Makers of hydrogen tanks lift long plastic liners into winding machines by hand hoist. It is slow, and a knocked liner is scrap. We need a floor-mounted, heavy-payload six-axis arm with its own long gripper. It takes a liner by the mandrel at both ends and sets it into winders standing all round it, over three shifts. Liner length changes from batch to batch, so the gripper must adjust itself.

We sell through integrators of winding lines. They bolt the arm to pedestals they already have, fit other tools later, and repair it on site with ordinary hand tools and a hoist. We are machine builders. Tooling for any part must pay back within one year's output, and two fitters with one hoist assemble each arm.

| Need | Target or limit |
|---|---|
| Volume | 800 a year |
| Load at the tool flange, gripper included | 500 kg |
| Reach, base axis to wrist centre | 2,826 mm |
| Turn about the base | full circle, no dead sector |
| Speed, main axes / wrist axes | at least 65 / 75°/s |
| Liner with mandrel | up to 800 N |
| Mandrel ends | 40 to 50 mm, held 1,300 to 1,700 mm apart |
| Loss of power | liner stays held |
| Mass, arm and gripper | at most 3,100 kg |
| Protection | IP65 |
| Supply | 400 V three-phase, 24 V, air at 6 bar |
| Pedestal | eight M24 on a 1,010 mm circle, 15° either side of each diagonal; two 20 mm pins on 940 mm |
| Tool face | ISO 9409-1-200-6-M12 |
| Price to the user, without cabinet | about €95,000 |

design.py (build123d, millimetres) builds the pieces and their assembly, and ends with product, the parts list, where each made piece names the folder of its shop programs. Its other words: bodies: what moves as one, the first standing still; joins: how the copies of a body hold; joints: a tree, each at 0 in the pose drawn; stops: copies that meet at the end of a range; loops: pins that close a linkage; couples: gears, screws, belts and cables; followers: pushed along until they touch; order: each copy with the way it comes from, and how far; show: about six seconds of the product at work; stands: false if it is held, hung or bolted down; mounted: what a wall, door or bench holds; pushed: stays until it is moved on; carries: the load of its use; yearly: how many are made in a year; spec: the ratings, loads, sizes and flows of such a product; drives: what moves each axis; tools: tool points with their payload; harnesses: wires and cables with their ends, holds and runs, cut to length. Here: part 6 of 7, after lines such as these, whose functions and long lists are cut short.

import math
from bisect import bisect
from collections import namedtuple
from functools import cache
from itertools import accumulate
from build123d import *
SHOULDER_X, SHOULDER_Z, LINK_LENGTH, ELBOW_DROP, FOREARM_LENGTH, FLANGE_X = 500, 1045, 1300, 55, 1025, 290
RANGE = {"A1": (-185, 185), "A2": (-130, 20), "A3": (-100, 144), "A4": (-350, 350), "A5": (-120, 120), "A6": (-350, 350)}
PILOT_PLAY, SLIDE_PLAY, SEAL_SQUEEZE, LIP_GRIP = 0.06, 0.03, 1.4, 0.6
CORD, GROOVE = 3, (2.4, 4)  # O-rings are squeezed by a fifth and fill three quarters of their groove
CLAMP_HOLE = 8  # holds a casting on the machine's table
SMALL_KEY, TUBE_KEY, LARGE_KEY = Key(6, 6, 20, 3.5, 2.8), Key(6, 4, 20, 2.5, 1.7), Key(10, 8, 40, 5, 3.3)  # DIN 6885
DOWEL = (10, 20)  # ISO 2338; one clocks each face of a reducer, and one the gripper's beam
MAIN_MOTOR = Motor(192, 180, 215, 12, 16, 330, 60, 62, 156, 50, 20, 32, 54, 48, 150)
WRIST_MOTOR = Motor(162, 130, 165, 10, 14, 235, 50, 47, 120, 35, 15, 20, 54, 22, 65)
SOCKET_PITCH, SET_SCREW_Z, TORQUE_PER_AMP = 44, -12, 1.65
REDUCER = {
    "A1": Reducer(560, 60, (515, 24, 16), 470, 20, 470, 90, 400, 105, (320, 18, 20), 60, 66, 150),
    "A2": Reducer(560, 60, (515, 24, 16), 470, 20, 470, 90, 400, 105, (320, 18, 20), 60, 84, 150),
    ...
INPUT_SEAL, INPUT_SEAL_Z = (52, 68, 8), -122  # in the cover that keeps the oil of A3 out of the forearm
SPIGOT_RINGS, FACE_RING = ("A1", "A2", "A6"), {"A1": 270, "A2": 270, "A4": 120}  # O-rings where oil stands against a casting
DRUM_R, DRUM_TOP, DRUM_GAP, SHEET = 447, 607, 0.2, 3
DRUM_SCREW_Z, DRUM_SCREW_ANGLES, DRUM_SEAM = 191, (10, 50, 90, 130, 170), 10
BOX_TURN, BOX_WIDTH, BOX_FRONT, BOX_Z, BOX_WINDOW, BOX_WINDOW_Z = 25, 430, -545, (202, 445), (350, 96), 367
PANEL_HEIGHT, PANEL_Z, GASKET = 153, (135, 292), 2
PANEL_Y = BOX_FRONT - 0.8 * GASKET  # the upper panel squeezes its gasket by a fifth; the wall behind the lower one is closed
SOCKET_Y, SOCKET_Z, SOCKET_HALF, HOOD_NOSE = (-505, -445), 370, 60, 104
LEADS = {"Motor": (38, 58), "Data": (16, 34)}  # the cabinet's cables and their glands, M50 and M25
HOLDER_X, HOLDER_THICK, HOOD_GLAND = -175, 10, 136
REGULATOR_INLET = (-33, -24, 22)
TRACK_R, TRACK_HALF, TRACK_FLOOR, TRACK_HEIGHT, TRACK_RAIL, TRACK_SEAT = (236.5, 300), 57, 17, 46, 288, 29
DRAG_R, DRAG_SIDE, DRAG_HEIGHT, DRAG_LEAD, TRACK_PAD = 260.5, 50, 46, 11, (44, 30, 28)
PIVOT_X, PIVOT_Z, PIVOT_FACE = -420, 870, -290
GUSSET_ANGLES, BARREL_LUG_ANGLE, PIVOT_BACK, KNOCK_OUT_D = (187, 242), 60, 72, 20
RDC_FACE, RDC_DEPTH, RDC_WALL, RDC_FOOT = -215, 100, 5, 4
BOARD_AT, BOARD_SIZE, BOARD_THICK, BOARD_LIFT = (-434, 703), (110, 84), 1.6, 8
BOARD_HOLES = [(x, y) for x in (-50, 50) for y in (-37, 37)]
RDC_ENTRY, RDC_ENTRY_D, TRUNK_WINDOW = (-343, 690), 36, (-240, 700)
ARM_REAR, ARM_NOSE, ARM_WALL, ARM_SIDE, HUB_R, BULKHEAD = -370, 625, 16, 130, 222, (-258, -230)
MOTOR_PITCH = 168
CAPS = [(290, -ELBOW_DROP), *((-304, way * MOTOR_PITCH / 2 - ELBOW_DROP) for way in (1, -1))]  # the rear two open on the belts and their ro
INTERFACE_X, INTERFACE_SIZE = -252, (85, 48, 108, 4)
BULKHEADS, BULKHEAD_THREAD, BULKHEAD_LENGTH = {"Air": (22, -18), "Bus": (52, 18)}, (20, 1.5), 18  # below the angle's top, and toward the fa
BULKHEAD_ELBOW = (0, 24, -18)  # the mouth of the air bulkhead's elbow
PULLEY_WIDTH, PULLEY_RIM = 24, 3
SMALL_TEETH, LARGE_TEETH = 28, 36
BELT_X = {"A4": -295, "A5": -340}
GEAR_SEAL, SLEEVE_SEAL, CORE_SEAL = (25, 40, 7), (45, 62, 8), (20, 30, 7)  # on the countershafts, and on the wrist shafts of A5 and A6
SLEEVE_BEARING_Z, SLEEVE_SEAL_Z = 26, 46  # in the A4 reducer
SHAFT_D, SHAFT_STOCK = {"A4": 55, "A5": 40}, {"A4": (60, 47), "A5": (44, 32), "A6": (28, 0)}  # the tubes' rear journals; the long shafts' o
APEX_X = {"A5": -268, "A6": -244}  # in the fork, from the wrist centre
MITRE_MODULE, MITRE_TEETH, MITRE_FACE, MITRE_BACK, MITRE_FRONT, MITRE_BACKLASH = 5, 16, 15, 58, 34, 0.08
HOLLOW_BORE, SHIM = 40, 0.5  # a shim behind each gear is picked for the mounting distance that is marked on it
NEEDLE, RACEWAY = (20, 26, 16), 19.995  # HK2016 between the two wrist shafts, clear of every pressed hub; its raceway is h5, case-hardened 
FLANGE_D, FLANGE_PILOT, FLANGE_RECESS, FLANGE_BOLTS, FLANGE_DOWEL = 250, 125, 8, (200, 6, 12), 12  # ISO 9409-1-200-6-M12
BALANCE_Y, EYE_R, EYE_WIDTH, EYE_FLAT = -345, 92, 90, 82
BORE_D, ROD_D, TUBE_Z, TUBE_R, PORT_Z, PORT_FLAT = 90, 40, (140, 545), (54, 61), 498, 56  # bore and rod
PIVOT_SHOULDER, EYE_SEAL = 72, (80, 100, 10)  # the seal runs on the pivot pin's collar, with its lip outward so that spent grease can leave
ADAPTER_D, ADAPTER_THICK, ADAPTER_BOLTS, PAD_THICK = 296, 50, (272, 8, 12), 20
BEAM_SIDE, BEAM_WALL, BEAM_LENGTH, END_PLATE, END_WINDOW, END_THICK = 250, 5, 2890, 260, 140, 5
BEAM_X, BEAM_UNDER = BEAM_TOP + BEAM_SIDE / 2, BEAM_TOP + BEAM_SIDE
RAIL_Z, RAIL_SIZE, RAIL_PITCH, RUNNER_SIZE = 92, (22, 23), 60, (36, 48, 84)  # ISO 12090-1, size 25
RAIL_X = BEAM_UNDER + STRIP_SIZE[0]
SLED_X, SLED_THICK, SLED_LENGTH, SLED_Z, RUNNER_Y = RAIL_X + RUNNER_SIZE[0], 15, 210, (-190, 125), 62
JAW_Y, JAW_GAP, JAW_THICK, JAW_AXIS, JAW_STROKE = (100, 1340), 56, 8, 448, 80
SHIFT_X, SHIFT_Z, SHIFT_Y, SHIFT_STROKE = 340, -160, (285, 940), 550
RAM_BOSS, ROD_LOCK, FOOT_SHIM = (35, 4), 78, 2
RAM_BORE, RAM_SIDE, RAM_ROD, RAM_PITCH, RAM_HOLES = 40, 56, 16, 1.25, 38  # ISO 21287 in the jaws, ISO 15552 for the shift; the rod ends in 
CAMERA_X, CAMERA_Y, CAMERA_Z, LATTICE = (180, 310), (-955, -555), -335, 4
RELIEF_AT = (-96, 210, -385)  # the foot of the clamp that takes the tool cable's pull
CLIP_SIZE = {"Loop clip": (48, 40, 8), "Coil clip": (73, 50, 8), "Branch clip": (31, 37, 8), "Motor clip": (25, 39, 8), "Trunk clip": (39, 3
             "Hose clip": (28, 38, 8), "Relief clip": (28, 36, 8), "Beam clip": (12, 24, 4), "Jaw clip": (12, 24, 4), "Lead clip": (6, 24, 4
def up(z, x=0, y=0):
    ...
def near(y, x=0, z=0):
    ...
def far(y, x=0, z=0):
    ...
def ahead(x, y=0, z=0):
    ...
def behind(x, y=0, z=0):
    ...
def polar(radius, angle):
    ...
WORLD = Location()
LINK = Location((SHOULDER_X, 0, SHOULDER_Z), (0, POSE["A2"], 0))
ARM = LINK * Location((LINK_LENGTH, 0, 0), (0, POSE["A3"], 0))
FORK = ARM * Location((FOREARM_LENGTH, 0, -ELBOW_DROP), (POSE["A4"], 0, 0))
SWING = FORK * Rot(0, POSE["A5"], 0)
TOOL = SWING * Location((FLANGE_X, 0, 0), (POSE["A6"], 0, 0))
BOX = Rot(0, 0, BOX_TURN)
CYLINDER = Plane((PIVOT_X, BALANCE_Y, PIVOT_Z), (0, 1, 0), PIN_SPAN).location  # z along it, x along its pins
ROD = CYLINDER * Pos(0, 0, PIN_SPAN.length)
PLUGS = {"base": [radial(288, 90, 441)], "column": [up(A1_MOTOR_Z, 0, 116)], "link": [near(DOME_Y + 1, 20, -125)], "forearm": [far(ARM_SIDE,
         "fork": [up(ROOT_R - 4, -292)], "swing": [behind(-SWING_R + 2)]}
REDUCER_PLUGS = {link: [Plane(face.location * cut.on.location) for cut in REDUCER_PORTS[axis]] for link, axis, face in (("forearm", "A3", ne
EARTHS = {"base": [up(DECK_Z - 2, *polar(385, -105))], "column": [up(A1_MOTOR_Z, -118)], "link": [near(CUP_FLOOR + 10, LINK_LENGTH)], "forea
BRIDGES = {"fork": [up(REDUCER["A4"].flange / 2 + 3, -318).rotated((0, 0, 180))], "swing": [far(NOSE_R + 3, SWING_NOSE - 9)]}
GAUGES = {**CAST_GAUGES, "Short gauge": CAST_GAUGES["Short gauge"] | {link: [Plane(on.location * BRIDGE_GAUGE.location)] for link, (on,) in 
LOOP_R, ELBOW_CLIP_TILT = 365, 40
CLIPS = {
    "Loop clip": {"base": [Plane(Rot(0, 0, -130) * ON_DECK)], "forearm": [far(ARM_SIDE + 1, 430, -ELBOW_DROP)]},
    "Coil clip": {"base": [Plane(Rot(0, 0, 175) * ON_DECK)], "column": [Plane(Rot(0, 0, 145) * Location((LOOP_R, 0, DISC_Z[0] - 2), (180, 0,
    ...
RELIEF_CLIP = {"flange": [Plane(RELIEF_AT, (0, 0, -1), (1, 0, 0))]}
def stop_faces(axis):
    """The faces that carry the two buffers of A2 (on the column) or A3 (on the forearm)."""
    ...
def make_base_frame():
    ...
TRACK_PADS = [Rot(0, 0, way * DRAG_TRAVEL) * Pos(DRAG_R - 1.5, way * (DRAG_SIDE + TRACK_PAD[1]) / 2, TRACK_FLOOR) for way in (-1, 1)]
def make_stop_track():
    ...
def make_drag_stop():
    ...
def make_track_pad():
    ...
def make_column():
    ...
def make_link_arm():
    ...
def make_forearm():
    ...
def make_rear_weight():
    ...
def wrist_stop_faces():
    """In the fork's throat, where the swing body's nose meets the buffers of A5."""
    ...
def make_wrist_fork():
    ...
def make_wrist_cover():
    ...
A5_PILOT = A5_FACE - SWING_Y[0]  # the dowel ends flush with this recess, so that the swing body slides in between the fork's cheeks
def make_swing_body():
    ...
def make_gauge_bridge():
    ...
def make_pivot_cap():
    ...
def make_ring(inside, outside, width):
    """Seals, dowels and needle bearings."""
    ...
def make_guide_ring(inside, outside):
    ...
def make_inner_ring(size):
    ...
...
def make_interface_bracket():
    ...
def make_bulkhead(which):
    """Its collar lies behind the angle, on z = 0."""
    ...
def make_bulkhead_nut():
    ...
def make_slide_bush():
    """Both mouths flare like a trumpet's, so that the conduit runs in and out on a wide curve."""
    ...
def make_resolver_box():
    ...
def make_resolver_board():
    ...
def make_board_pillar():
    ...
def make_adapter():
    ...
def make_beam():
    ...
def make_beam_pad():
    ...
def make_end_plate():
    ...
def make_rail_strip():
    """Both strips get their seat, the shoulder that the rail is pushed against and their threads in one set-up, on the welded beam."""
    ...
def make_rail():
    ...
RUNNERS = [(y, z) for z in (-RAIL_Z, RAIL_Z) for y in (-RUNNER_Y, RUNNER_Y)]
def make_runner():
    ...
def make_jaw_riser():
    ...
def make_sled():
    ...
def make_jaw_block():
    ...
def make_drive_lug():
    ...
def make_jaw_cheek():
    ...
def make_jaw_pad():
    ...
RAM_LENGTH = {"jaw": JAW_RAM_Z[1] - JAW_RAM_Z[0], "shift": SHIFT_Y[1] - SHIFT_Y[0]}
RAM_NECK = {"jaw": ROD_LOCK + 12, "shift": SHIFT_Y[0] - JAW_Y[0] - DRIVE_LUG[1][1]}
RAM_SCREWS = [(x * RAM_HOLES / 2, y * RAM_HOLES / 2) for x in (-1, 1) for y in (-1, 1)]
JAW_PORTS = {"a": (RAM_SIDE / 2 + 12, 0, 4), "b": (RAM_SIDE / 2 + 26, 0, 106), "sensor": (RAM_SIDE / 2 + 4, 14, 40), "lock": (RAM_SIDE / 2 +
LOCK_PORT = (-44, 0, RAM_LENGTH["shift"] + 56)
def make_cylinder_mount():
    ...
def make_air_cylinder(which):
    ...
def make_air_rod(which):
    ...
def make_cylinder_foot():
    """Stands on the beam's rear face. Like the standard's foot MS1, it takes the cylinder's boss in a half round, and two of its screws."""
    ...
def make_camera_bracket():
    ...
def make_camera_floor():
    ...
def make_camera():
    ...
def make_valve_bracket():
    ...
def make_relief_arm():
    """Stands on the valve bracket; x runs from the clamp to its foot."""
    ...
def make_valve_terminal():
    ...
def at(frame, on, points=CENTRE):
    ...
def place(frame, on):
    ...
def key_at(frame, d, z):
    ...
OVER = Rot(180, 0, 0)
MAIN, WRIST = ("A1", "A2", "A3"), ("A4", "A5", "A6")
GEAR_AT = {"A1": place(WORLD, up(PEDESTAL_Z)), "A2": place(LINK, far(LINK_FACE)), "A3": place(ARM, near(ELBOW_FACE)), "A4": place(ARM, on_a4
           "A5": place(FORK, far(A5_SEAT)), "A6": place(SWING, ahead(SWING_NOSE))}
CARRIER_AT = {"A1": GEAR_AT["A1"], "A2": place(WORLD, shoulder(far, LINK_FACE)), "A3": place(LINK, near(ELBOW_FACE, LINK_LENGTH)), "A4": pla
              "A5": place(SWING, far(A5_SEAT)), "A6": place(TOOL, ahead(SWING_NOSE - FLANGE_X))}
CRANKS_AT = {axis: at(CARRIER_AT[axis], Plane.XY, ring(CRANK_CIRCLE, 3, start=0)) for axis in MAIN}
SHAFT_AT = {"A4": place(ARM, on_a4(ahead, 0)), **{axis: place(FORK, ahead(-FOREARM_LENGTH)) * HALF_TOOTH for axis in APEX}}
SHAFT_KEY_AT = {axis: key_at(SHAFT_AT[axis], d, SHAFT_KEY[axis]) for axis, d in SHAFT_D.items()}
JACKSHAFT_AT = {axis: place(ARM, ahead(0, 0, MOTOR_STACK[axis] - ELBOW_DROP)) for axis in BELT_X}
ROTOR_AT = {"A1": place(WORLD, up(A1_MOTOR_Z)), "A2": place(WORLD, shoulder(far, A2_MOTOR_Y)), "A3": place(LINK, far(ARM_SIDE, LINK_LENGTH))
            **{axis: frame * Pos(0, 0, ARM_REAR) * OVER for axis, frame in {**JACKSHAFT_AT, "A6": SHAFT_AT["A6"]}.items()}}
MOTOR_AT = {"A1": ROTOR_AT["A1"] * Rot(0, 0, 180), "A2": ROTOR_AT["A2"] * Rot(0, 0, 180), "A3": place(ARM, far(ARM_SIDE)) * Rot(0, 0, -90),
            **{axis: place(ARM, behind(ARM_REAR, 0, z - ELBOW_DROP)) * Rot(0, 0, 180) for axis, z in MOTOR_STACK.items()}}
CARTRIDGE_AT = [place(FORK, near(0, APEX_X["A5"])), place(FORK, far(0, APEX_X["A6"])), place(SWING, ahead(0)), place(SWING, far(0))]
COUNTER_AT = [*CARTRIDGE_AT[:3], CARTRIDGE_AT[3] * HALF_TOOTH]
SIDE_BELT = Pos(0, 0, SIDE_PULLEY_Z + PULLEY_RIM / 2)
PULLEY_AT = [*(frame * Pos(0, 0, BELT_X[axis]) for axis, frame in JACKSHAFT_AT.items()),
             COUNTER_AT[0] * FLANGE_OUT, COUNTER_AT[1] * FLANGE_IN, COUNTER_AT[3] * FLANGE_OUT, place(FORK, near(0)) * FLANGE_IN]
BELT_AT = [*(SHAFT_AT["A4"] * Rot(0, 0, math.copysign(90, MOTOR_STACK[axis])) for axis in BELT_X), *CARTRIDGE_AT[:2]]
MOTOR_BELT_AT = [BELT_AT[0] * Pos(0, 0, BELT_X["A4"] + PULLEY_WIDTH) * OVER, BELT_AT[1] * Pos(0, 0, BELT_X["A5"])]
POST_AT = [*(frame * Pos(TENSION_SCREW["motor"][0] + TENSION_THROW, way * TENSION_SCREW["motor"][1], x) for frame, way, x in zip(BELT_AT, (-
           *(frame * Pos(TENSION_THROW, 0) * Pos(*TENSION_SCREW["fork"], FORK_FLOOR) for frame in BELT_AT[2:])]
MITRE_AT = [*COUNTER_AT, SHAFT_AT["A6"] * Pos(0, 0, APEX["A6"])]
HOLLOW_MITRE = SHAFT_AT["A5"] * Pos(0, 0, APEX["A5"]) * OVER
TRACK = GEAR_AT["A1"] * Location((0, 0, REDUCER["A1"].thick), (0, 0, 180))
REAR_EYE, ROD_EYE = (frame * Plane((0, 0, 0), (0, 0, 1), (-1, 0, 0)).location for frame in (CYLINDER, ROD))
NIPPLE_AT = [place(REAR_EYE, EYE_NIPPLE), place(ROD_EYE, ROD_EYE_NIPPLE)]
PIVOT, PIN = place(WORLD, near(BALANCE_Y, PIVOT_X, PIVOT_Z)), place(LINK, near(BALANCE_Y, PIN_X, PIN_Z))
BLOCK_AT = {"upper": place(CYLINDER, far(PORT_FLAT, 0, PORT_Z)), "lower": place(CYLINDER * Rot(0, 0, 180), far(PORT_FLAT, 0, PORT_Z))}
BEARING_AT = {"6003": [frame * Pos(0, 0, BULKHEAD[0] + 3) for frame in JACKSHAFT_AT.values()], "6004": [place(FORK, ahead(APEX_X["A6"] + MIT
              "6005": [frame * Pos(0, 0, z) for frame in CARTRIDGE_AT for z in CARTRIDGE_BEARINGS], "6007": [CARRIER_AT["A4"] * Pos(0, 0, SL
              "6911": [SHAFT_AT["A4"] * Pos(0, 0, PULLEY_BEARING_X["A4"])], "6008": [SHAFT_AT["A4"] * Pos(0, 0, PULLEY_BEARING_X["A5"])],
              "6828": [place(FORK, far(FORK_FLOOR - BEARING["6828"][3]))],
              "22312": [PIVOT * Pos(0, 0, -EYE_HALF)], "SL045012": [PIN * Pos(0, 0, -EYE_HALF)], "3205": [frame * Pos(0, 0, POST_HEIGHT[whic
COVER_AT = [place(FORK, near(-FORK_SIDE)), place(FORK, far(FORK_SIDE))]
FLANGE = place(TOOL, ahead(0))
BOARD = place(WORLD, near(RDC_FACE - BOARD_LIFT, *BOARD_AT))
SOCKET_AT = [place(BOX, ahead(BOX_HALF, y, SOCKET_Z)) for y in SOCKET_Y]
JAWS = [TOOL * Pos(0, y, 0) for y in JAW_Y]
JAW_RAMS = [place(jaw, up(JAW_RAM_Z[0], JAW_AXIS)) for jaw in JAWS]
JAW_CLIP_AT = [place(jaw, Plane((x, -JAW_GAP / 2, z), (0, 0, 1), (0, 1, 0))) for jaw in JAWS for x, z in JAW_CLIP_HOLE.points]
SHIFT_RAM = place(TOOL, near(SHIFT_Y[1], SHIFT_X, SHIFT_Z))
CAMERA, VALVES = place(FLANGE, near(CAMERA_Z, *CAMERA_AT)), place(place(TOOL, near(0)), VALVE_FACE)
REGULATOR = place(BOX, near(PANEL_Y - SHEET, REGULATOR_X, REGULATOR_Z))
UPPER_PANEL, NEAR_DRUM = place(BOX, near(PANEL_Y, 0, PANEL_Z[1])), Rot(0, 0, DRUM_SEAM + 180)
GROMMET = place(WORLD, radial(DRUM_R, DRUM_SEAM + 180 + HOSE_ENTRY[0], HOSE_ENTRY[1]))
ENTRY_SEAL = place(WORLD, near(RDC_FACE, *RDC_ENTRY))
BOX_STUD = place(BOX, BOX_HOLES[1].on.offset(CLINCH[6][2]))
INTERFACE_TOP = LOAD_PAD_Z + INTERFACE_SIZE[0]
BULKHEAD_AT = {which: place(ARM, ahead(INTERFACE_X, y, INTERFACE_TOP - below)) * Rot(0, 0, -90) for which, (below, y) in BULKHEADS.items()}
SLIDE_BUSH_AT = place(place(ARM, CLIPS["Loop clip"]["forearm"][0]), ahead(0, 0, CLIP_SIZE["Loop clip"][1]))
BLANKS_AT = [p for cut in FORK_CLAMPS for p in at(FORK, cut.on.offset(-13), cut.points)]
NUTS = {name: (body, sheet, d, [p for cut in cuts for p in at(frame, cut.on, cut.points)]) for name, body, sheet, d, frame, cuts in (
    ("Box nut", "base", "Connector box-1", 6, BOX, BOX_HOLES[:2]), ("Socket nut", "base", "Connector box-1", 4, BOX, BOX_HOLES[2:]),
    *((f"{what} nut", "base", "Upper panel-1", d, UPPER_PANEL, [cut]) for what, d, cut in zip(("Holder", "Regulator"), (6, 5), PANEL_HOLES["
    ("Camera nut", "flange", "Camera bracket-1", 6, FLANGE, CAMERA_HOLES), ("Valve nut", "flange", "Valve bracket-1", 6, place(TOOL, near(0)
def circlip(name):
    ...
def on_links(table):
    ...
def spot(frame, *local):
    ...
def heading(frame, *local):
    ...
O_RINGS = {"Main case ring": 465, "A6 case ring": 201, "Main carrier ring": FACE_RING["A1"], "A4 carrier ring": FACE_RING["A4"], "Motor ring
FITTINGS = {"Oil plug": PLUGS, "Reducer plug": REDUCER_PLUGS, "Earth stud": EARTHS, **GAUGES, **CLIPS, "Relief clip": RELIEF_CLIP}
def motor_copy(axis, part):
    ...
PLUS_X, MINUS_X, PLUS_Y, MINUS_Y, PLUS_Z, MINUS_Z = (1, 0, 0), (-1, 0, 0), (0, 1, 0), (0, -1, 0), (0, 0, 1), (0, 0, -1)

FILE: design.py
# ---------------------------------------------------------------- Wiring
# The cabinet is left out; it fuses every rail, and its two-channel stop circuit cuts the drives and drops the brakes.
# Motor rails: six inverter outputs, 400 V, by socket X30 and one screened cable to each motor; 29 A each for A1 to A3 and 13 A for A4 to A6 at their lasting torque, three times that for seconds.
# Earth: from X30 to a stud of their own on connector box, base, column, link arm and forearm, and by its own core to each motor.
# Brake rail: 24 V, 1.2 A a brake, from the cabinet's brake outputs, on two cores of each motor's cable.
# Logic rail: 24 V, 0.5 A, by socket X31 and fuse F1 to the resolver board, which excites and reads the six resolvers and winding sensors and answers on RS-485.
# Tool rail: 24 V, 1 A, and its bus, by X31, the forearm's bulkhead and the dress pack to the valve terminal, and on to the camera. The terminal feeds and reads the three cylinders' position sensors.
# Air: 6 bar from the regulator to the valve terminal, whose pressure switch and the jaws' sensors release a lift. Closed-centre valves keep the jaws shut without power.
# Each cylinder's rod lock is held open through its own spring-return 3/2 valve: a stop, or the loss of 24 V, bus or air, vents it, and its spring clamps the rod.
# Those of the jaws are opened only while a pad moves, so they are shut whenever a liner is held.
# In the order of their pins: the servo plugs have earth on 3, and the M12 plugs (IEC 61076-2-101) their supply on 1 and 3
MOTOR_CORES = (("U", "black"), ("V", "brown"), ("PE", "green-yellow"), ("BRAKE+", "red 1 mm2"), ("BRAKE-", "blue 1 mm2"), ("W", "grey"))
DATA_CORES = (("+24V", "brown"), ("BUS_A", "white"), ("GND", "blue"), ("BUS_B", "black"))
RESOLVER_PLUGS = {axis: (f"J{k + 2}", (5 - 23 * (k // 3), 24 * (k % 3 - 1))) for k, axis in enumerate(RANGE)}
DATA_PLUG = (-41, 0)


def resolver_nets(axis):
    """Four twisted pairs and the screen's drain wire."""
    return ["EXC", "GND", f"{axis}_SIN_P", f"{axis}_SIN_N", f"{axis}_COS_P", f"{axis}_COS_N", f"{axis}_TEMP", "GND", "SCREEN"]


def port(on, by, frame, where=(0, 0, 0), out=PLUS_Z, **more):
    return {"on": on, "by": by, "at": spot(frame, *where), "out": heading(frame, *out), **more}


def open_end(frame, where, out):
    return {"by": "open", "at": spot(frame, *where), "out": heading(frame, *out)}


def clip(kind, k):
    frame = on_links(FITTINGS[kind])[k - 1]
    return {"by": f"{kind}-{k}", "at": spot(frame, 0, 0, CLIP_SIZE[kind][1]), "along": heading(frame, *PLUS_X)}


def clips(kind, *names):
    return {name: clip(kind, k) for k, name in enumerate(names, 1)}


def breakout(frame, where, along):
    return {"at": spot(frame, *where), "along": heading(frame, *along)}


def run(start, length, frame, points, end, cover=None):
    via = [start, length, *(spot(frame, *point) for point in points), end]
    return {"via": via, "cover": cover} if cover else via


def board_run(length, plug, end):
    return run("box", length, BOARD, [((plug[0] + RDC_ENTRY[0] - BOARD_AT[0]) / 2, (plug[1] + RDC_ENTRY[1] - BOARD_AT[1]) / 2, 68)], end)


def hose(start, end, d=6, colour="blue"):
    return {"kind": f"{colour} PU hose {d}x{7 * d // 10}", "d": d, "from": start, "to": end}


def motor_ends(axis):
    motor = MAIN_MOTOR if axis in MAIN else WRIST_MOTOR
    return {f"{axis} {name}": port(motor_copy(axis, "housing"), by, place(MOTOR_AT[axis], motor_socket(motor, k)), keyed="by length and label")
            for k, (name, by) in enumerate((("power", "M40 6" if axis in MAIN else "M23 6"), ("resolver", "M17 9")))}


def motor_cores(axis):
    """Net, pin of X30, pin at the motor, colour, current."""
    amps, k = round((MAIN_MOTOR if axis in MAIN else WRIST_MOTOR).torque / TORQUE_PER_AMP), (MAIN + WRIST).index(axis)
    return [[f"{axis}_{net}", str(6 * k + pin), str(pin), colour, 0 if net == "PE" else 1.2 if "BRAKE" in net else amps] for pin, (net, colour) in enumerate(MOTOR_CORES, 1)]


def motor_cables(axis):
    size, d = (10, 19) if axis in MAIN else (2.5, 11.5)
    return [{"kind": f"4x{size}+2x1 screened robot cable", "d": d, "from": "X30", "to": f"{axis} power", "cores": motor_cores(axis)},
            {"kind": "8x0.14 screened robot cable, twisted pairs", "d": 5.4, "from": f"{axis} input", "to": f"{axis} resolver",
             "cores": [[net, str(pin), str(pin), colour, 0.05] for pin, (net, colour) in enumerate(zip(resolver_nets(axis), "white brown green yellow grey pink blue red black".split()), 1)]}]


def bus_cable(start, end, prefix, first_pin, amps):
    return {"kind": "4x0.5 screened robot cable, twisted pairs", "d": 6.2, "from": start, "to": end,
            "cores": [[prefix + net, str(first_pin + k), str(k + 1), colour, 0.05 if "BUS" in net else amps] for k, (net, colour) in enumerate(DATA_CORES)]}


def sensor_cable(start, end, prefix):
    return {"kind": "3x0.25 robot cable", "d": 3.6, "from": start, "to": end,
            "cores": [[prefix + net, pin, pin, colour, 0.03] for net, pin, colour in (("+24V", "1", "brown"), ("GND", "3", "blue"), ("POSITION", "4", "black"))]}


LEAD_CABLES = {
    "Motor": {"kind": "12x10+12x2.5+12x1+1x6 screened cable",
              "cores": [*([net, pin, pin, colour + " 2.5 mm2" * (axis in WRIST and "mm2" not in colour), amps] for axis in RANGE for net, pin, _, colour, amps in motor_cores(axis)),
                        ["PE", "37", "37", "green-yellow 6 mm2", 0]]},
    "Data": {"kind": "ready-made cable", "amps": 1.5}}
EARTH_WAYS = {"base": (-0.9, 0.45, 0), "column": MINUS_X, "link": (-0.3, 1, 0), "forearm": (-0.2, -1, 0), "box": PLUS_Y}
EARTH_CHAIN = ["X30.37", *(f"{name} earth.1" for name in ("box", "base", "column", "link", "forearm"))]


def valve_port(by, y, z=36):
    """On the terminal's upper side."""
    return port("Valve terminal-1", by, VALVES, (-66, y, z), MINUS_X)


def jaw_ends(k):
    return {f"jaw {name}": port(f"Jaw cylinder-{k}", "lead" if name == "sensor" else "fitting", JAW_RAMS[k - 1], where, MINUS_Z) for name, where in JAW_PORTS.items()}


def jaw_clip(k):
    frame = JAW_CLIP_AT[k - 1]
    return {"by": f"Jaw clip-{k}", **breakout(frame, (0, 0, CLIP_SIZE["Jaw clip"][1]), PLUS_X)}


JAW_RUNS = [run("end", length, TOOL, [], f"jaw {name}") for name, length in zip(JAW_PORTS, (110, 218, 150, 290))]
ARM_HARNESS = {
    "name": "Arm", "after": "@drum front",

    "ends": {**{name: port("Connector box-1", f"heavy-duty {pins}", frame, (0, 0, -12), MINUS_Z, drawn=f"Base socket-{k}", amps=40, fitted_in_place=True)
                for k, (name, pins, frame) in enumerate(zip(("X30", "X31"), (37, 8), SOCKET_AT), 1)},
             **{name: end for axis in RANGE for name, end in motor_ends(axis).items()},
             **{f"{axis} input": {"board": "Resolver board-1", "ref": ref, "keyed": "by label"} for axis, (ref, _) in RESOLVER_PLUGS.items()},
             **{f"{name} earth": port(f"Earth stud-{k}", "ring M6", frame, (0, 0, 6), way, row=heading(frame))
                for k, ((name, way), frame) in enumerate(zip(EARTH_WAYS.items(), (*on_links(EARTHS), BOX_STUD)), 1)},
             "data": {"board": "Resolver board-1", "ref": "J1"},
             "air": port("Air regulator-1", "fitting", REGULATOR, (30, 8, 22), PLUS_X),
             "arm air": port("Air bulkhead-1", "fitting", BULKHEAD_AT["Air"], BULKHEAD_ELBOW, PLUS_Y),
             "arm bus": port("Bus bulkhead-1", "M12 4", BULKHEAD_AT["Bus"], (0, 0, -BULKHEAD_LENGTH), MINUS_Z, exit=heading(ARM, *PLUS_Y))},
    "holds": {**clips("Loop clip", "deck"), **clips("Coil clip", "loop foot", "loop head"), **clips("Motor clip", "column far"), **clips("Branch clip", "arm rear"), **clips("Tall clip", "cup"),
              **clips("Trunk clip", "disc rear", "disc front", "mouth", "elbow"),
              "grommet": {"by": "Grommet-1", "at": spot(GROMMET, 0, 0, SHEET / 2), "along": heading(GROMMET, *MINUS_Z)},
              "holder": {"tie": "Hose holder-1", **breakout(BOX, (HOLDER_X + 32, BOX_FRONT - SHEET - HOLDER_THICK - 5.5, 525), MINUS_X)},
              "inlet": breakout(BOX, (60, -505, 315), (-0.9, 0, -0.42)), "transit": {"by": "Drum seal-1", **breakout(place(NEAR_DRUM, TRANSIT), (0, 0, 0), MINUS_Z)},
              "tub": breakout(WORLD, (-335, -25, 664), (0.15, -0.85, 0.5)), "box": {"by": "Entry seal-1", **breakout(ENTRY_SEAL, (0, 0, -6), PLUS_Z)},
              "motors": breakout(ARM, (-430, 250, -ELBOW_DROP), (-1, 0.2, -0.2)), "interface": breakout(ARM, (-280, 140, 245), (0, -1, 0.2))},
    "runs": [run("X30", 156, BOX, [], "inlet", "ties"), run("X31", 175, BOX, [], "inlet"), run("inlet", 189, BOX, [], "transit", "ties"), run("transit", 385, BOX, [], "deck", "ties"),
             run("air", 270, BOX, [(5, -570, 470)], "holder"),
             run("holder", 655, WORLD, [(-112, -520, 487), (-231, -450, 455), (-335, -365, 500)], "grommet"),
             run("grommet", 655, WORLD, [(*polar(405, 225), 520), (*polar(415, 222), 330), (*polar(385, 200), 228)], "loop foot"),
             run("deck", 355, WORLD, [], "loop foot", "ties"),
             run("loop foot", 2750, WORLD, [(*polar(LOOP_R - 15, angle), z) for angle, z in ((140, 216), (95, 216), (50, 216), (2, 226), (-28, 390), (2, 554), (55, 560), (105, 560))], "loop head", "conduit 55"),
             run("loop head", 280, WORLD, [(-342, 115, 566), (-346, 35, 614)], "tub", "ties"),
             run("tub", 480, WORLD, [(-325, -80, 790), (-315, -15, 950)], "A1 power"), run("tub", 460, WORLD, [(-270, -80, 790), (-250, -40, 960)], "A1 resolver"),
             run("tub", 915, WORLD, [(-305, -60, 800), (-260, 70, 990), (-120, 230, 1060), (0, 290, 1060)], "column far", "ties"),
             run("column far", 200, WORLD, [], "A2 power"), run("column far", 235, WORLD, [], "A2 resolver"),
             run("tub", 195, WORLD, [], "box", "ties"),
             board_run(211, DATA_PLUG, "data"), *(board_run(length, RESOLVER_PLUGS[axis][1], f"{axis} input") for axis, length in zip(RANGE, (181, 211, 186, 201, 205, 201))),
             run("tub", 555, WORLD, [(TRUNK_WINDOW[0], -200, TRUNK_WINDOW[1]), (-215, -360, 680)], "disc rear", "ties"),
             run("disc rear", 171, WORLD, [], "disc front", "ties"),
             run("disc front", 700, WORLD, [(330, -400, 690), (500, -350, 830)], "mouth", "ties"),
             run("mouth", 1305, LINK, [(400, -330, -30), (900, -350, -10)], "cup", "ties"),
             run("cup", 870, ARM, [(70, -390, 85), (175, -345, 175), (250, -200, 185)], "elbow", "ties"),
             run("elbow", 610, ARM, [(110, 260, 270), (40, 440, 295)], "A3 power"), run("elbow", 595, ARM, [(90, 260, 250), (0, 440, 250)], "A3 resolver"),
             run("elbow", 525, ARM, [(110, 160, 185), (-30, 200, 135)], "arm rear", "ties"), run("arm rear", 285, ARM, [], "motors", "ties"),
             *(run("motors", length, ARM, [], f"{axis} {name}") for name, lengths in (("power", (330, 310, 260)), ("resolver", (305, 335, 265))) for axis, length in zip(WRIST, lengths)),
             run("arm rear", 285, ARM, [(-270, 205, 110), (-278, 205, 200)], "interface", "ties"), run("interface", 145, ARM, [], "arm air"), run("interface", 120, ARM, [], "arm bus"),
             *(run(hold, length, WORLD, [], f"{name} earth") for name, hold, length in zip(EARTH_WAYS, ("deck", "tub", "cup", "arm rear", "inlet"), (210, 220, 145, 145, 180)))],
    "wires": [["PE", start, end, "6 mm2 flex green-yellow"] for start, end in zip(EARTH_CHAIN, EARTH_CHAIN[1:])],
    "cables": [*(cable for axis in RANGE for cable in motor_cables(axis)), bus_cable("X31", "data", "", 1, 0.5), bus_cable("X31", "arm bus", "TOOL_", 5, 1), hose("air", "arm air", 10)],
}
# The stretch across the wrist wears first, so it lies in a corrugated conduit and is unplugged at both ends to be renewed.
# Its slack hangs beside the forearm, is drawn through the slide bush, and sinks back by its weight
DRESS_PACK = {
    "name": "Dress pack",
    "ends": {**{f"pack {which.lower()}": port(f"{which} bulkhead-1", by, BULKHEAD_AT[which], (0, 0, BULKHEAD_LENGTH)) for which, by in zip(BULKHEADS, ("fitting", "M12 4"))},
             "tool air": port("Valve terminal-1", "fitting", VALVES, (-20, 60, 0), MINUS_Z), "tool bus": port("Valve terminal-1", "M12 4", VALVES, (-20, 90, 0), MINUS_Z)},
    "holds": {**clips("Hose clip", "arm side", "hub"), **clips("Relief clip", "tool")},
    "runs": [run("pack air", 253, ARM, [], "hub"), run("pack bus", 203, ARM, [], "hub"),
             run("hub", 590, ARM, [(120, 65, 268), (218, 105, 205), (200, 165, 50)], "arm side", "conduit 21"),
             run("arm side", 1900, ARM, [(190, 180, -330), (290, 180, -480), (380, 180, -370), (320, 180, -150), (430, 170, -ELBOW_DROP), (550, 190, -170), (640, 180, -377)], "tool", "conduit 21"),
             run("tool", 135, VALVES, [], "tool air"), run("tool", 95, VALVES, [], "tool bus")],
    "cables": [bus_cable("pack bus", "tool bus", "TOOL_", 1, 1), hose("pack air", "tool air", 10)],
}
HARNESSES = [
    ARM_HARNESS,
    DRESS_PACK,
    {"name": "Camera", "ends": {"node": valve_port("M12 4", -160), "camera": port("Camera-1", "M12 4", CAMERA, (72, 0, 22), PLUS_X)}, "holds": {"beam": clip("Lead clip", 1)},
     "runs": [run("node", 670, TOOL, [(-200, -110, -220), (-60, -210, -210), (130, -300, -170)], "beam"), run("beam", 490, TOOL, [(220, -490, -280), (240, -600, -365)], "camera")],
     "cables": [bus_cable("node", "camera", "CAMERA_", 1, 0.5)]},
    {"name": "Fixed jaw",
     "ends": {"valve a": valve_port("fitting", -117), "valve b": valve_port("fitting", -89), "valve sensor": valve_port("M8 4", -103), "valve lock": valve_port("fitting", -103, 50), **jaw_ends(2)},
     "holds": {"start": breakout(VALVES, (-130, -103, 36), MINUS_X), "beam": clip("Beam clip", 1), "end": jaw_clip(2)},
     "runs": [*(run(f"valve {name}", length, TOOL, [], "start") for name, length in zip(JAW_PORTS, (68, 68, 34, 68))),
              run("start", 1470, TOOL, [(-215, 200, -290), (-160, 450, -280), (-50, 800, -212)], "beam", "sleeve"),
              run("beam", 652, TOOL, [(290, 1385, -215), (450, 1350, -190), (490, 1340, -40)], "end"), *JAW_RUNS],
     "cables": [*(hose(f"valve {name}", f"jaw {name}") for name in "ab"), hose("valve lock", "jaw lock", 4), sensor_cable("valve sensor", "jaw sensor", "FIXED_JAW_")]},
    {"name": "Sliding jaw",
     "ends": {**{f"valve {name}": port("Valve terminal-1", by, VALVES, (x, -190, z), MINUS_Y)
                 for name, by, x, z in (("a", "fitting", -14, 36), ("b", "fitting", 14, 36), ("sensor", "M8 4", 0, 36), ("lock", "fitting", 0, 50))}, **jaw_ends(1)},
     "holds": {"start": breakout(VALVES, (0, -255, 36), MINUS_Y), "end": jaw_clip(1)},
     "runs": [*(run(f"valve {name}", length, TOOL, [], "start") for name, length in zip(JAW_PORTS, (69, 69, 36, 69))),
              run("start", 1152, TOOL, [(90, -235, -240), (380, -120, -300), (510, 70, -200), (490, 100, 0)], "end"), *JAW_RUNS],
     "cables": [*(hose(f"valve {name}", f"jaw {name}", colour="black") for name in "ab"), hose("valve lock", "jaw lock", 4, "black"), sensor_cable("valve sensor", "jaw sensor", "SLIDING_JAW_")]},
    {"name": "Shift",
     "ends": {**{f"valve {name}": port("Valve terminal-1", by, VALVES, (x, 190, 36), PLUS_Y)
                 for name, by, x in (("a", "fitting", -21), ("sensor", "M8 4", -7), ("b", "fitting", 7), ("lock", "fitting", 21))},
              **{f"cylinder {name}": port("Shift cylinder-1", by, SHIFT_RAM, (-RAM_SIDE / 2, 0, z), MINUS_X)
                 for name, by, z in (("a", "fitting", 14), ("sensor", "M8 4", RAM_LENGTH["shift"] - 70), ("b", "fitting", RAM_LENGTH["shift"] - 22))},
              "cylinder lock": port("Shift cylinder-1", "fitting", SHIFT_RAM, LOCK_PORT, MINUS_X)},
     "holds": {"beam": clip("Lead clip", 2)},
     "runs": [run("valve a", 390, TOOL, [(70, 450, -190)], "beam"), run("beam", 440, TOOL, [], "cylinder a"), run("valve b", 435, TOOL, [(70, 410, -190), (190, 340, -165)], "cylinder b"),
              run("valve sensor", 400, TOOL, [(70, 430, -190), (190, 380, -165)], "cylinder sensor"), run("valve lock", 435, TOOL, [(70, 392, -190), (190, 270, -165)], "cylinder lock")],
     "cables": [*(hose(f"valve {name}", f"cylinder {name}", colour="black") for name in ("a", "b", "lock")), sensor_cable("valve sensor", "cylinder sensor", "SHIFT_")]},
    *({"name": f"{which} lead", "ends": {"hood": port(f"Base socket-{k}", by, SOCKET_AT[k - 1], (0, -HOOD_NOSE, HOOD_GLAND), MINUS_Y, drawn=f"{which} plug-1", amps=40),
                                         "cabinet": open_end(BOX, (620, SOCKET_Y[k - 1], LEADS[which][0] / 2 + 1), MINUS_X)},
       "runs": [run("hood", length, BOX, [], "cabinet")], "cables": [{**LEAD_CABLES[which], "d": LEADS[which][0], "from": "hood", "to": "cabinet"}]}
      for k, (which, by, length) in enumerate((("Motor", "heavy-duty 37", 414), ("Data", "heavy-duty", 425)), 1)),
    {"name": "Air supply", "ends": {"inlet": port("Air regulator-1", "fitting", REGULATOR, REGULATOR_INLET, MINUS_Y), "main": open_end(BOX, (160, -640, 6), MINUS_X)},
     "runs": [run("inlet", 560, BOX, [(-90, -600, 120)], "main")], "cables": [hose("inlet", "main", 10, "grey")]},
]


if __name__ == "__main__":
    assembly = Compound(children=[
        WORLD * make_base_frame(),  # Base frame-1
        NEAR_DRUM * make_drum_cover("near"),  # Near drum cover-1
        Rot(0, 0, DRUM_SEAM) * make_drum_cover("far"),  # Far drum cover-1
        GROMMET * make_grommet(),  # Grommet-1
        NEAR_DRUM * make_drum_seal(),  # Drum seal-1
        TRACK * make_stop_track(),  # Stop track-1
        TRACK * Pos(DRAG_R, 0, TRACK_FLOOR) * make_drag_stop(),  # Drag stop-1
        *[TRACK * p * make_track_pad() for p in TRACK_PADS],  # Track pad
        ENTRY_SEAL * make_entry_seal(),  # Entry seal-1
        BOX * make_connector_box(),  # Connector box-1
        *[BOX * Pos(0, 0, z) * make_box_lid() for z in (BOX_Z[0], BOX_Z[1] - SHEET)],  # Box lid
        place(BOX, near(BOX_FRONT, 0, PANEL_Z[0])) * make_box_panel("lower"),  # Lower panel-1
        UPPER_PANEL * make_box_panel("upper"),  # Upper panel-1
        place(BOX, near(BOX_FRONT, 0, PANEL_Z[1])) * make_panel_gasket(),  # Panel gasket-1
        place(BOX, near(PANEL_Y - SHEET)) * make_hose_holder(),  # Hose holder-1
        REGULATOR * make_air_regulator(),  # Air regulator-1
        *[p * make_base_socket() for p in SOCKET_AT],  # Base socket
        SOCKET_AT[0] * make_base_plug("Motor"),  # Motor plug-1
        SOCKET_AT[1] * make_base_plug("Data"),  # Data plug-1
        WORLD * make_column(),  # Column-1
        place(WORLD, near(RDC_FACE)) * make_resolver_box(),  # Resolver box-1
        BOARD * make_resolver_board(),  # Resolver board-1
        *[p * make_board_pillar() for p in at(BOARD, up(-BOARD_LIFT), BOARD_HOLES)],  # Board pillar
        LINK * make_link_arm(),  # Link arm-1
        ARM * make_forearm(),  # Forearm-1
        ARM * make_rear_weight(),  # Rear weight-1
        *[place(ARM, far(ARM_SIDE, *cap)) * make_inspection_cap() for cap in CAPS],  # Inspection cap
        place(ARM, Plane((INTERFACE_X, 0, INTERFACE_TOP), MINUS_Z, MINUS_Y)) * make_interface_bracket(),  # Interface bracket-1
        BULKHEAD_AT["Air"] * make_bulkhead("Air"),  # Air bulkhead-1
        BULKHEAD_AT["Bus"] * make_bulkhead("Bus"),  # Bus bulkhead-1
        *[p * Pos(0, 0, INTERFACE_SIZE[3]) * make_bulkhead_nut() for p in BULKHEAD_AT.values()],  # Bulkhead nut
        SLIDE_BUSH_AT * make_slide_bush(),  # Slide bush-1
        FORK * make_wrist_fork(),  # Wrist fork-1
        *[p * make_wrist_cover() for p in COVER_AT],  # Wrist cover
        SWING * make_swing_body(),  # Swing body-1
        FLANGE * make_tool_flange(),  # Tool flange-1
        *[place(frame, on) * make_buffer("Buffer") for frame, axis in ((WORLD, "A2"), (ARM, "A3")) for on in stop_faces(axis)],  # Buffer
        *[place(FORK, on) * make_buffer("Wrist buffer") for on in wrist_stop_faces()],  # Wrist buffer
        *[p * make_oil_plug("Oil plug") for p in on_links(PLUGS)],  # Oil plug
        *[p * make_oil_plug("Reducer plug") for p in on_links(REDUCER_PLUGS)],  # Reducer plug
        *[p * make_ring(0, CLAMP_HOLE + 1, 10) for p in BLANKS_AT],  # Blanking plug
        *[p * make_earth_stud() for p in (*on_links(EARTHS), BOX_STUD)],  # Earth stud
        *[p * make_gauge_cartridge("Short gauge") for p in on_links(GAUGES["Short gauge"])],  # Short gauge
        *[p * make_gauge_cartridge("Long gauge") for p in on_links(GAUGES["Long gauge"])],  # Long gauge
        *[p * make_gauge_cartridge("Swing gauge") for p in on_links(GAUGES["Swing gauge"])],  # Swing gauge
        *[p * make_gauge_bridge() for p in on_links(BRIDGES)],  # Gauge bridge
        *[place(GEAR_AT[axis], reducer_dowels(axis)[0].offset(-DOWEL[1] / 2)) * make_dowel() for axis in REDUCER],  # Case dowel
        *[place(CARRIER_AT[axis], reducer_dowels(axis)[1].offset(-A5_PILOT if axis == "A5" else -DOWEL[1] / 2)) * make_dowel() for axis in REDUCER],  # Carrier dowel
        *[p * make_cable_clip("Loop clip") for p in on_links(CLIPS["Loop clip"])],  # Loop clip
        *[p * make_cable_clip("Coil clip") for p in on_links(CLIPS["Coil clip"])],  # Coil clip
        *[p * make_cable_clip("Branch clip") for p in on_links(CLIPS["Branch clip"])],  # Branch clip
        *[p * make_cable_clip("Trunk clip") for p in on_links(CLIPS["Trunk clip"])],  # Trunk clip
        *[p * make_cable_clip("Tall clip") for p in on_links(CLIPS["Tall clip"])],  # Tall clip
        *[p * make_cable_clip("Hose clip") for p in on_links(CLIPS["Hose clip"])],  # Hose clip
        *[p * make_cable_clip("Beam clip") for p in on_links(CLIPS["Beam clip"])],  # Beam clip
        *[p * make_cable_clip("Motor clip") for p in on_links(CLIPS["Motor clip"])],  # Motor clip
        *[p * make_cable_clip("Lead clip") for p in on_links(CLIPS["Lead clip"])],  # Lead clip
        *[p * make_cable_clip("Jaw clip") for p in JAW_CLIP_AT],  # Jaw clip
        *[p * make_cable_clip("Relief clip") for p in on_links(RELIEF_CLIP)],  # Relief clip
        *[MOTOR_AT[axis] * make_motor_housing(MAIN_MOTOR) for axis in MAIN],  # Main motor housing
        *[MOTOR_AT[axis] * make_motor_stator(MAIN_MOTOR) for axis in MAIN],  # Main motor stator
        *[MOTOR_AT[axis] * make_motor_brake(MAIN_MOTOR) for axis in MAIN],  # Main motor brake
        *[MOTOR_AT[axis] * make_motor_resolver(MAIN_MOTOR) for axis in MAIN],  # Main motor resolver
        *[ROTOR_AT[axis] * make_motor_rotor(MAIN_MOTOR) for axis in MAIN],  # Main motor rotor
        *[MOTOR_AT[axis] * Pos(0, 0, z) * make_motor_bearing(MAIN_MOTOR) for axis in MAIN for z in (2, MAIN_MOTOR.length - 20)],  # Main motor bearing
        *[MOTOR_AT[axis] * make_motor_housing(WRIST_MOTOR) for axis in WRIST],  # Wrist motor housing
        *[MOTOR_AT[axis] * make_motor_stator(WRIST_MOTOR) for axis in WRIST],  # Wrist motor stator
        *[MOTOR_AT[axis] * make_motor_brake(WRIST_MOTOR) for axis in WRIST],  # Wrist motor brake
        *[MOTOR_AT[axis] * make_motor_resolver(WRIST_MOTOR) for axis in WRIST],  # Wrist motor resolver
        *[ROTOR_AT[axis] * make_motor_rotor(WRIST_MOTOR) for axis in WRIST],  # Wrist motor rotor
        *[MOTOR_AT[axis] * Pos(0, 0, z) * make_motor_bearing(WRIST_MOTOR) for axis in WRIST for z in (2, WRIST_MOTOR.length - 20)],  # Wrist motor bearing
        GEAR_AT["A1"] * make_reducer_case("A1"),  # A1 reducer case-1
        CARRIER_AT["A1"] * make_reducer_carrier("A1"),  # A1 reducer carrier-1
        *[CARRIER_AT["A1"] * Pos(0, 0, z) * make_reducer_disc("A1") for z in disc_levels("A1")],  # A1 reducer disc
        *[GEAR_AT["A1"] * Pos(0, 0, z) * make_reducer_bearing("A1") for z in main_bearing("A1")[3]],  # A1 main bearing
        GEAR_AT["A1"] * Pos(0, 0, REDUCER["A1"].top - 7) * make_reducer_seal("A1"),  # A1 lip seal-1
        *[p * make_reducer_crank("A1") for p in CRANKS_AT["A1"]],  # A1 reducer crank
        GEAR_AT["A2"] * make_reducer_case("A2"),  # A2 reducer case-1
        CARRIER_AT["A2"] * make_reducer_carrier("A2"),  # A2 reducer carrier-1
        *[CARRIER_AT["A2"] * Pos(0, 0, z) * make_reducer_disc("A2") for z in disc_levels("A2")],  # A2 reducer disc
        *[GEAR_AT["A2"] * Pos(0, 0, z) * make_reducer_bearing("A2") for z in main_bearing("A2")[3]],  # A2 main bearing
        GEAR_AT["A2"] * Pos(0, 0, REDUCER["A2"].top - 7) * make_reducer_seal("A2"),  # A2 lip seal-1
        *[p * make_reducer_crank("A2") for p in CRANKS_AT["A2"]],  # A2 reducer crank
        GEAR_AT["A3"] * make_reducer_case("A3"),  # A3 reducer case-1
        CARRIER_AT["A3"] * make_reducer_carrier("A3"),  # A3 reducer carrier-1
        *[CARRIER_AT["A3"] * Pos(0, 0, z) * make_reducer_disc("A3") for z in disc_levels("A3")],  # A3 reducer disc
        *[GEAR_AT["A3"] * Pos(0, 0, z) * make_reducer_bearing("A3") for z in main_bearing("A3")[3]],  # A3 main bearing
        GEAR_AT["A3"] * Pos(0, 0, REDUCER["A3"].top - 7) * make_reducer_seal("A3"),  # A3 lip seal-1
        *[p * make_reducer_crank("A3") for p in CRANKS_AT["A3"]],  # A3 reducer crank
        GEAR_AT["A4"] * make_reducer_case("A4"),  # A4 reducer case-1
        CARRIER_AT["A4"] * make_reducer_carrier("A4"),  # A4 reducer carrier-1
        *[CARRIER_AT["A4"] * Pos(0, 0, z) * make_reducer_disc("A4") for z in disc_levels("A4")],  # A4 reducer disc
        *[GEAR_AT["A4"] * Pos(0, 0, z) * make_reducer_bearing("A4") for z in main_bearing("A4")[3]],  # A4 main bearing
        GEAR_AT["A4"] * Pos(0, 0, REDUCER["A4"].top - 7) * make_reducer_seal("A4"),  # A4 lip seal-1
        GEAR_AT["A4"] * make_reducer_input("A4"),  # A4 reducer input-1
        GEAR_AT["A5"] * make_reducer_case("A5"),  # A5 reducer case-1
        CARRIER_AT["A5"] * make_reducer_carrier("A5"),  # A5 reducer carrier-1
        *[CARRIER_AT["A5"] * Pos(0, 0, z) * make_reducer_disc("A5") for z in disc_levels("A5")],  # A5 reducer disc
        *[GEAR_AT["A5"] * Pos(0, 0, z) * make_reducer_bearing("A5") for z in main_bearing("A5")[3]],  # A5 main bearing
        GEAR_AT["A5"] * Pos(0, 0, REDUCER["A5"].top - 7) * make_reducer_seal("A5"),  # A5 lip seal-1
        GEAR_AT["A5"] * make_reducer_input("A5"),  # A5 reducer input-1
        GEAR_AT["A6"] * make_reducer_case("A6"),  # A6 reducer case-1
        CARRIER_AT["A6"] * make_reducer_carrier("A6"),  # A6 reducer carrier-1
        *[CARRIER_AT["A6"] * Pos(0, 0, z) * make_reducer_disc("A6") for z in disc_levels("A6")],  # A6 reducer disc
        *[GEAR_AT["A6"] * Pos(0, 0, z) * make_reducer_bearing("A6") for z in main_bearing("A6")[3]],  # A6 main bearing
        GEAR_AT["A6"] * Pos(0, 0, REDUCER["A6"].top - 7) * make_reducer_seal("A6"),  # A6 lip seal-1
        GEAR_AT["A6"] * make_reducer_input("A6"),  # A6 reducer input-1
        *[GEAR_AT[axis] * Pos(0, 0, -REDUCER[axis].sunk / 2) * make_o_ring(O_RINGS["Main case ring"]) for axis in MAIN[:2]],  # Main case ring
        GEAR_AT["A6"] * Pos(0, 0, -REDUCER["A6"].sunk / 2) * make_o_ring(O_RINGS["A6 case ring"]),  # A6 case ring-1
        *[CARRIER_AT[axis] * Pos(0, 0, REDUCER[axis].height - GROOVE[0] / 2) * make_o_ring(FACE_RING[axis]) for axis in MAIN[:2]],  # Main carrier ring
        CARRIER_AT["A4"] * Pos(0, 0, REDUCER["A4"].height - GROOVE[0] / 2) * make_o_ring(FACE_RING["A4"]),  # A4 carrier ring-1
        *[MOTOR_AT[axis] * Pos(0, 0, -4 - GROOVE[0] / 2) * make_o_ring(O_RINGS["Motor ring"]) for axis in MAIN],  # Motor ring
        GEAR_AT["A3"] * Pos(0, 0, INPUT_SEAL_Z) * make_lip_seal(INPUT_SEAL),  # A3 input seal-1
        *[ROTOR_AT[axis] * make_pinion("short") for axis in MAIN[:2]],  # Short pinion
        ROTOR_AT["A3"] * make_pinion("long"),  # Long pinion-1
        *[key_at(ROTOR_AT[axis], MAIN_MOTOR.bore, PINION_KEY_Z) * make_key(LARGE_KEY) for axis in MAIN],  # Pinion key
        *[place(ROTOR_AT[axis], behind(-PINION_SHANK / 2 - 8, 0, SET_SCREW_Z)) * make_set_screw() for axis in MAIN],  # Pinion set screw
        JACKSHAFT_AT["A4"] * make_jackshaft("A4"),  # A4 jackshaft-1
        JACKSHAFT_AT["A5"] * make_jackshaft("A5"),  # A5 jackshaft-1
        *[key_at(JACKSHAFT_AT[axis], 20, z) * make_key(SMALL_KEY) for axis, z in JACKSHAFT_KEY.items()],  # Jackshaft key
        SHAFT_AT["A4"] * make_drive_shaft("A4"),  # A4 drive shaft-1
        SHAFT_AT["A5"] * make_drive_shaft("A5"),  # A5 drive shaft-1
        SHAFT_AT["A6"] * make_drive_shaft("A6"),  # A6 drive shaft-1
        SHAFT_AT["A4"] * make_shaft_housing(),  # Shaft housing-1
        SHAFT_AT["A5"] * make_wrist_shaft("A5"),  # A5 wrist shaft-1
        SHAFT_AT["A6"] * make_wrist_shaft("A6"),  # A6 wrist shaft-1
        *[p * make_key(TUBE_KEY) for p in (SHAFT_KEY_AT["A4"], SHAFT_KEY_AT["A5"], key_at(SHAFT_AT["A5"], *WRIST_SHAFT_KEY["A5"]))],  # Tube key
        key_at(SHAFT_AT["A6"], *WRIST_SHAFT_KEY["A6"]) * make_key(SMALL_KEY),  # Shaft key-1
        SHAFT_AT["A5"] * Pos(0, 0, NEEDLE_X) * make_ring(NEEDLE[0] + 0.04, *NEEDLE[1:]),  # Needle bearing-1
        CARRIER_AT["A4"] * Pos(0, 0, SLEEVE_SEAL_Z) * make_lip_seal(SLEEVE_SEAL),  # A5 shaft seal-1
        SHAFT_AT["A5"] * Pos(0, 0, CORE_SEAL_X) * make_lip_seal(CORE_SEAL),  # A6 shaft seal-1
        SHAFT_AT["A4"] * Pos(0, 0, BELT_X["A4"] + PULLEY_WIDTH) * OVER * make_pulley(LARGE_TEETH, SHAFT_D["A4"]),  # A4 pulley-1
        SHAFT_AT["A5"] * Pos(0, 0, BELT_X["A5"] + PULLEY_WIDTH) * OVER * make_pulley(LARGE_TEETH, SHAFT_D["A5"]),  # A5 pulley-1
        *[p * make_pulley(SMALL_TEETH, 20) for p in PULLEY_AT],  # Small pulley
        *[p * make_belt(MOTOR_PITCH, LARGE_TEETH, "motor") for p in MOTOR_BELT_AT],  # Motor belt
        BELT_AT[2] * SIDE_BELT * make_belt(-APEX_X["A5"], SMALL_TEETH, "fork"),  # A5 belt-1
        BELT_AT[3] * SIDE_BELT * make_belt(-APEX_X["A6"], SMALL_TEETH, "fork"),  # A6 belt-1
        POST_AT[0] * make_tension_post("A4"),  # A4 tension post-1
        POST_AT[1] * make_tension_post("A5"),  # A5 tension post-1
        *[p * make_tension_post("fork") for p in POST_AT[2:]],  # Fork tension post
        circlip("Housing circlip"),  # Housing circlip-1
        circlip("Pulley circlip"),  # Pulley circlip-1
        circlip("Carrier circlip"),  # Carrier circlip-1
        *[p * Pos(0, 0, CARTRIDGE_RING_Z) * make_o_ring(O_RINGS["Cartridge ring"]) for p in CARTRIDGE_AT],  # Cartridge ring
        *[p * Pos(0, 0, GEAR_SEAL_Z) * make_lip_seal(GEAR_SEAL) for p in CARTRIDGE_AT],  # Gear seal
        *[p * make_cartridge() for p in CARTRIDGE_AT[:3]],  # Cartridge
        CARTRIDGE_AT[3] * make_trunnion(),  # Trunnion-1
        *[COUNTER_AT[k] * make_countershaft("pressed") for k in (0, 1, 3)],  # Countershaft
        COUNTER_AT[2] * make_countershaft("splined"),  # A6 input shaft-1
        *[key_at(p, 20, z) * make_key(SMALL_KEY) for z, shafts in zip(COUNTERSHAFT_KEYS, (COUNTER_AT, COUNTER_AT[:2] + COUNTER_AT[3:])) for p in shafts],  # Countershaft key
        key_at(GEAR_AT["A5"], 20, A5_STUB - 13.5) * make_key(SMALL_KEY),  # Input key-1
        *[p * make_mitre_gear(20) for p in MITRE_AT],  # Mitre gear

        *[p * Pos(0, 0, MITRE_BACK - SHIM) * make_ring(20.1, 28, SHIM) for p in MITRE_AT],  # Gear shim
        HOLLOW_MITRE * make_mitre_gear(HOLLOW_BORE),  # Hollow mitre gear-1
        HOLLOW_MITRE * Pos(0, 0, MITRE_BACK - SHIM) * make_ring(HOLLOW_BORE + 0.1, 50, SHIM),  # Hollow gear shim-1
        *[p * make_inner_ring("6003") for p in BEARING_AT["6003"]],  # Bearing 6003 inner
        *[p * make_outer_ring("6003") for p in BEARING_AT["6003"]],  # Bearing 6003 outer
        *[p * make_inner_ring("6004") for p in BEARING_AT["6004"]],  # Bearing 6004 inner
        *[p * make_outer_ring("6004") for p in BEARING_AT["6004"]],  # Bearing 6004 outer
        *[p * make_inner_ring("6005") for p in BEARING_AT["6005"]],  # Bearing 6005 inner
        *[p * make_outer_ring("6005") for p in BEARING_AT["6005"]],  # Bearing 6005 outer
        *[p * make_inner_ring("6007") for p in BEARING_AT["6007"]],  # Bearing 6007 inner
        *[p * make_outer_ring("6007") for p in BEARING_AT["6007"]],  # Bearing 6007 outer
        *[p * make_inner_ring("6008") for p in BEARING_AT["6008"]],  # Bearing 6008 inner
        *[p * make_outer_ring("6008") for p in BEARING_AT["6008"]],  # Bearing 6008 outer
        *[p * make_inner_ring("6911") for p in BEARING_AT["6911"]],  # Bearing 6911 inner
        *[p * make_outer_ring("6911") for p in BEARING_AT["6911"]],  # Bearing 6911 outer
        *[p * make_inner_ring("6828") for p in BEARING_AT["6828"]],  # Bearing 6828 inner
        *[p * make_outer_ring("6828") for p in BEARING_AT["6828"]],  # Bearing 6828 outer
        *[p * make_inner_ring("SL045012") for p in BEARING_AT["SL045012"]],  # Bearing SL045012 inner
        *[p * make_outer_ring("SL045012") for p in BEARING_AT["SL045012"]],  # Bearing SL045012 outer
        *[p * make_inner_ring("22312") for p in BEARING_AT["22312"]],  # Bearing 22312 inner
        *[p * make_outer_ring("22312") for p in BEARING_AT["22312"]],  # Bearing 22312 outer
        *[p * make_inner_ring("3205") for p in BEARING_AT["3205"]],  # Bearing 3205 inner
        *[p * make_outer_ring("3205") for p in BEARING_AT["3205"]],  # Bearing 3205 outer
        CYLINDER * make_cylinder_tube(),  # Cylinder tube-1
        CYLINDER * make_cylinder_base(),  # Cylinder base-1
        REAR_EYE * make_cylinder_eye(),  # Cylinder eye-1
        REAR_EYE * Pos(0, 0, EYE_WIDTH / 2) * make_eye_cap(),  # Eye cap-1
        *[p * make_nipple() for p in NIPPLE_AT],  # Grease nipple
        REAR_EYE * Pos(0, 0, EYE_WIDTH / 2 + EYE_CAP_BOSS) * make_nipple(),  # Grease relief-1
        REAR_EYE * Pos(0, 0, -EYE_WIDTH / 2) * make_lip_seal(EYE_SEAL),  # Eye seal-1
        place(CYLINDER, BREATHER) * make_nipple(),  # Breather-1
        CYLINDER * make_gland(),  # Gland-1
        CYLINDER * Pos(0, 0, sum(GLAND_GROOVE[1:]) / 2) * make_o_ring(O_RINGS["Gland ring"]),  # Gland ring-1
        CYLINDER * Pos(0, 0, ROD_SEAL_GROOVE[1]) * make_ring(ROD_D - SEAL_SQUEEZE, ROD_SEAL_GROOVE[0], 6),  # Rod seal-1
        CYLINDER * Pos(0, 0, WIPER_GROOVE[1]) * make_ring(ROD_D - LIP_GRIP, WIPER_GROOVE[0], 4),  # Rod wiper-1
        CYLINDER * Pos(0, 0, ROD_GUIDE[1]) * make_guide_ring(ROD_D + PILOT_PLAY, ROD_GUIDE[0]),  # Rod guide-1
        CYLINDER * make_bellows(),  # Bellows-1
        CYLINDER * make_cuff_band("Gland band"),  # Gland band-1
        CYLINDER * make_cuff_band("Rod band"),  # Rod band-1
        BLOCK_AT["upper"] * make_port_block("upper"),  # Upper port block-1
        BLOCK_AT["lower"] * make_port_block("lower"),  # Lower port block-1
        place(BLOCK_AT["upper"], port_block_cuts("upper")[1].on) * make_accumulator("upper"),  # Upper accumulator-1
        place(BLOCK_AT["lower"], port_block_cuts("lower")[1].on) * make_accumulator("lower"),  # Lower accumulator-1
        place(BLOCK_AT["upper"], port_block_cuts("upper")[2].on) * make_pressure_gauge(),  # Pressure gauge-1
        place(BLOCK_AT["lower"], port_block_cuts("lower")[2].on) * make_filling_valve(),  # Filling valve-1
        place(BLOCK_AT["lower"], port_block_cuts("lower")[3].on) * make_burst_disc(),  # Burst disc-1
        ROD * make_piston_rod(),  # Piston rod-1
        ROD * make_piston(),  # Piston-1
        ROD * Pos(0, 0, PISTON_GROOVE[1]) * make_ring(PISTON_GROOVE[0], BORE_D + SEAL_SQUEEZE, 6),  # Piston seal-1
        ROD * Pos(0, 0, PISTON_GUIDE[1]) * make_guide_ring(PISTON_GUIDE[0], BORE_D - PILOT_PLAY),  # Piston guide-1
        ROD * Pos(0, 0, sum(SKIRT_GROOVE[1:]) / 2) * make_o_ring(O_RINGS["Piston ring"]),  # Piston ring-1
        ROD_EYE * make_rod_eye(),  # Rod eye-1
        circlip("Eye circlip"),  # Eye circlip-1
        PIN * make_pin_spacer(),  # Pin spacer-1
        PIVOT * make_pivot_pin(),  # Pivot pin-1
        place(WORLD, far(PIVOT_BACK, PIVOT_X, PIVOT_Z)) * make_pivot_cap(),  # Pivot cap-1
        PIVOT * Pos(0, 0, EYE_HALF) * make_pivot_washer(),  # Pivot washer-1
        PIN * make_rod_pin(),  # Rod pin-1
        FLANGE * make_adapter(),  # Adapter-1
        FLANGE * Pos(*DOWEL_AT[0], -12) * make_ring(0, FLANGE_DOWEL, 24),  # Flange dowel-1
        FLANGE * Pos(ADAPTER_BOLTS[0] / 2, 0, ADAPTER_THICK - DOWEL[1] / 2) * make_dowel(),  # Beam dowel-1
        FLANGE * Pos(0, 0, ADAPTER_THICK) * make_beam_pad(),  # Beam pad-1
        TOOL * make_beam(),  # Beam-1
        *[place(TOOL, face(way * BEAM_LENGTH / 2, BEAM_X)) * make_end_plate() for face, way in ((near, -1), (far, 1))],  # End plate
        *[TOOL * Pos(BEAM_UNDER, 0, z) * make_rail_strip() for z in (-RAIL_Z, RAIL_Z)],  # Rail strip
        *[TOOL * Pos(RAIL_X, 0, z) * make_rail() for z in (-RAIL_Z, RAIL_Z)],  # Rail
        *[JAWS[0] * Pos(RAIL_X, y, z) * make_runner() for y, z in RUNNERS],  # Runner
        *[JAWS[1] * Pos(BEAM_UNDER, 0, z) * make_jaw_riser() for z in (-RAIL_Z, RAIL_Z)],  # Jaw riser
        *[place(jaw, ahead(SLED_X)) * make_sled() for jaw in JAWS],  # Sled
        *[jaw * make_jaw_block() for jaw in JAWS],  # Jaw block
        *[jaw * make_cylinder_mount() for jaw in JAWS],  # Cylinder mount
        *[place(jaw, near(y)) * make_jaw_cheek() for jaw in JAWS for y in (-JAW_GAP / 2, JAW_GAP / 2 + JAW_THICK)],  # Jaw cheek
        *[p * make_air_cylinder("jaw") for p in JAW_RAMS],  # Jaw cylinder
        *[p * make_air_rod("jaw") for p in JAW_RAMS],  # Jaw rod
        *[p * Pos(0, 0, RAM_LENGTH["jaw"] + RAM_NECK["jaw"]) * make_jaw_pad() for p in JAW_RAMS],  # Jaw pad
        JAWS[0] * make_drive_lug(),  # Drive lug-1
        SHIFT_RAM * make_air_cylinder("shift"),  # Shift cylinder-1
        SHIFT_RAM * make_air_rod("shift"),  # Shift rod-1
        *[place(TOOL, near(y, SHIFT_X, SHIFT_Z)) * make_cylinder_foot() for y in (SHIFT_Y[0], SHIFT_Y[1] + FOOT_SHIM + JAW_THICK)],  # Cylinder foot
        *[p * make_ring(6.1, 12, FOOT_SHIM) for p in at(SHIFT_RAM, up(-FOOT_SHIM), RAM_SCREWS[:2])],  # Foot shim
        FLANGE * make_camera_bracket(),  # Camera bracket-1
        FLANGE * Pos(0, 0, CAMERA_X[1] - LATTICE) * make_camera_floor(),  # Camera floor-1
        CAMERA * make_camera(),  # Camera-1
        place(TOOL, near(0)) * make_valve_bracket(),  # Valve bracket-1
        VALVES * make_valve_terminal(),  # Valve terminal-1
        place(TOOL, Plane(RELIEF_AT, (0, 0, 1), (1, 0, 0)).offset(-JAW_THICK)) * make_relief_arm(),  # Relief arm-1
        *[p * make_clinch_nut(6) for p in NUTS["Box nut"][3]],  # Box nut
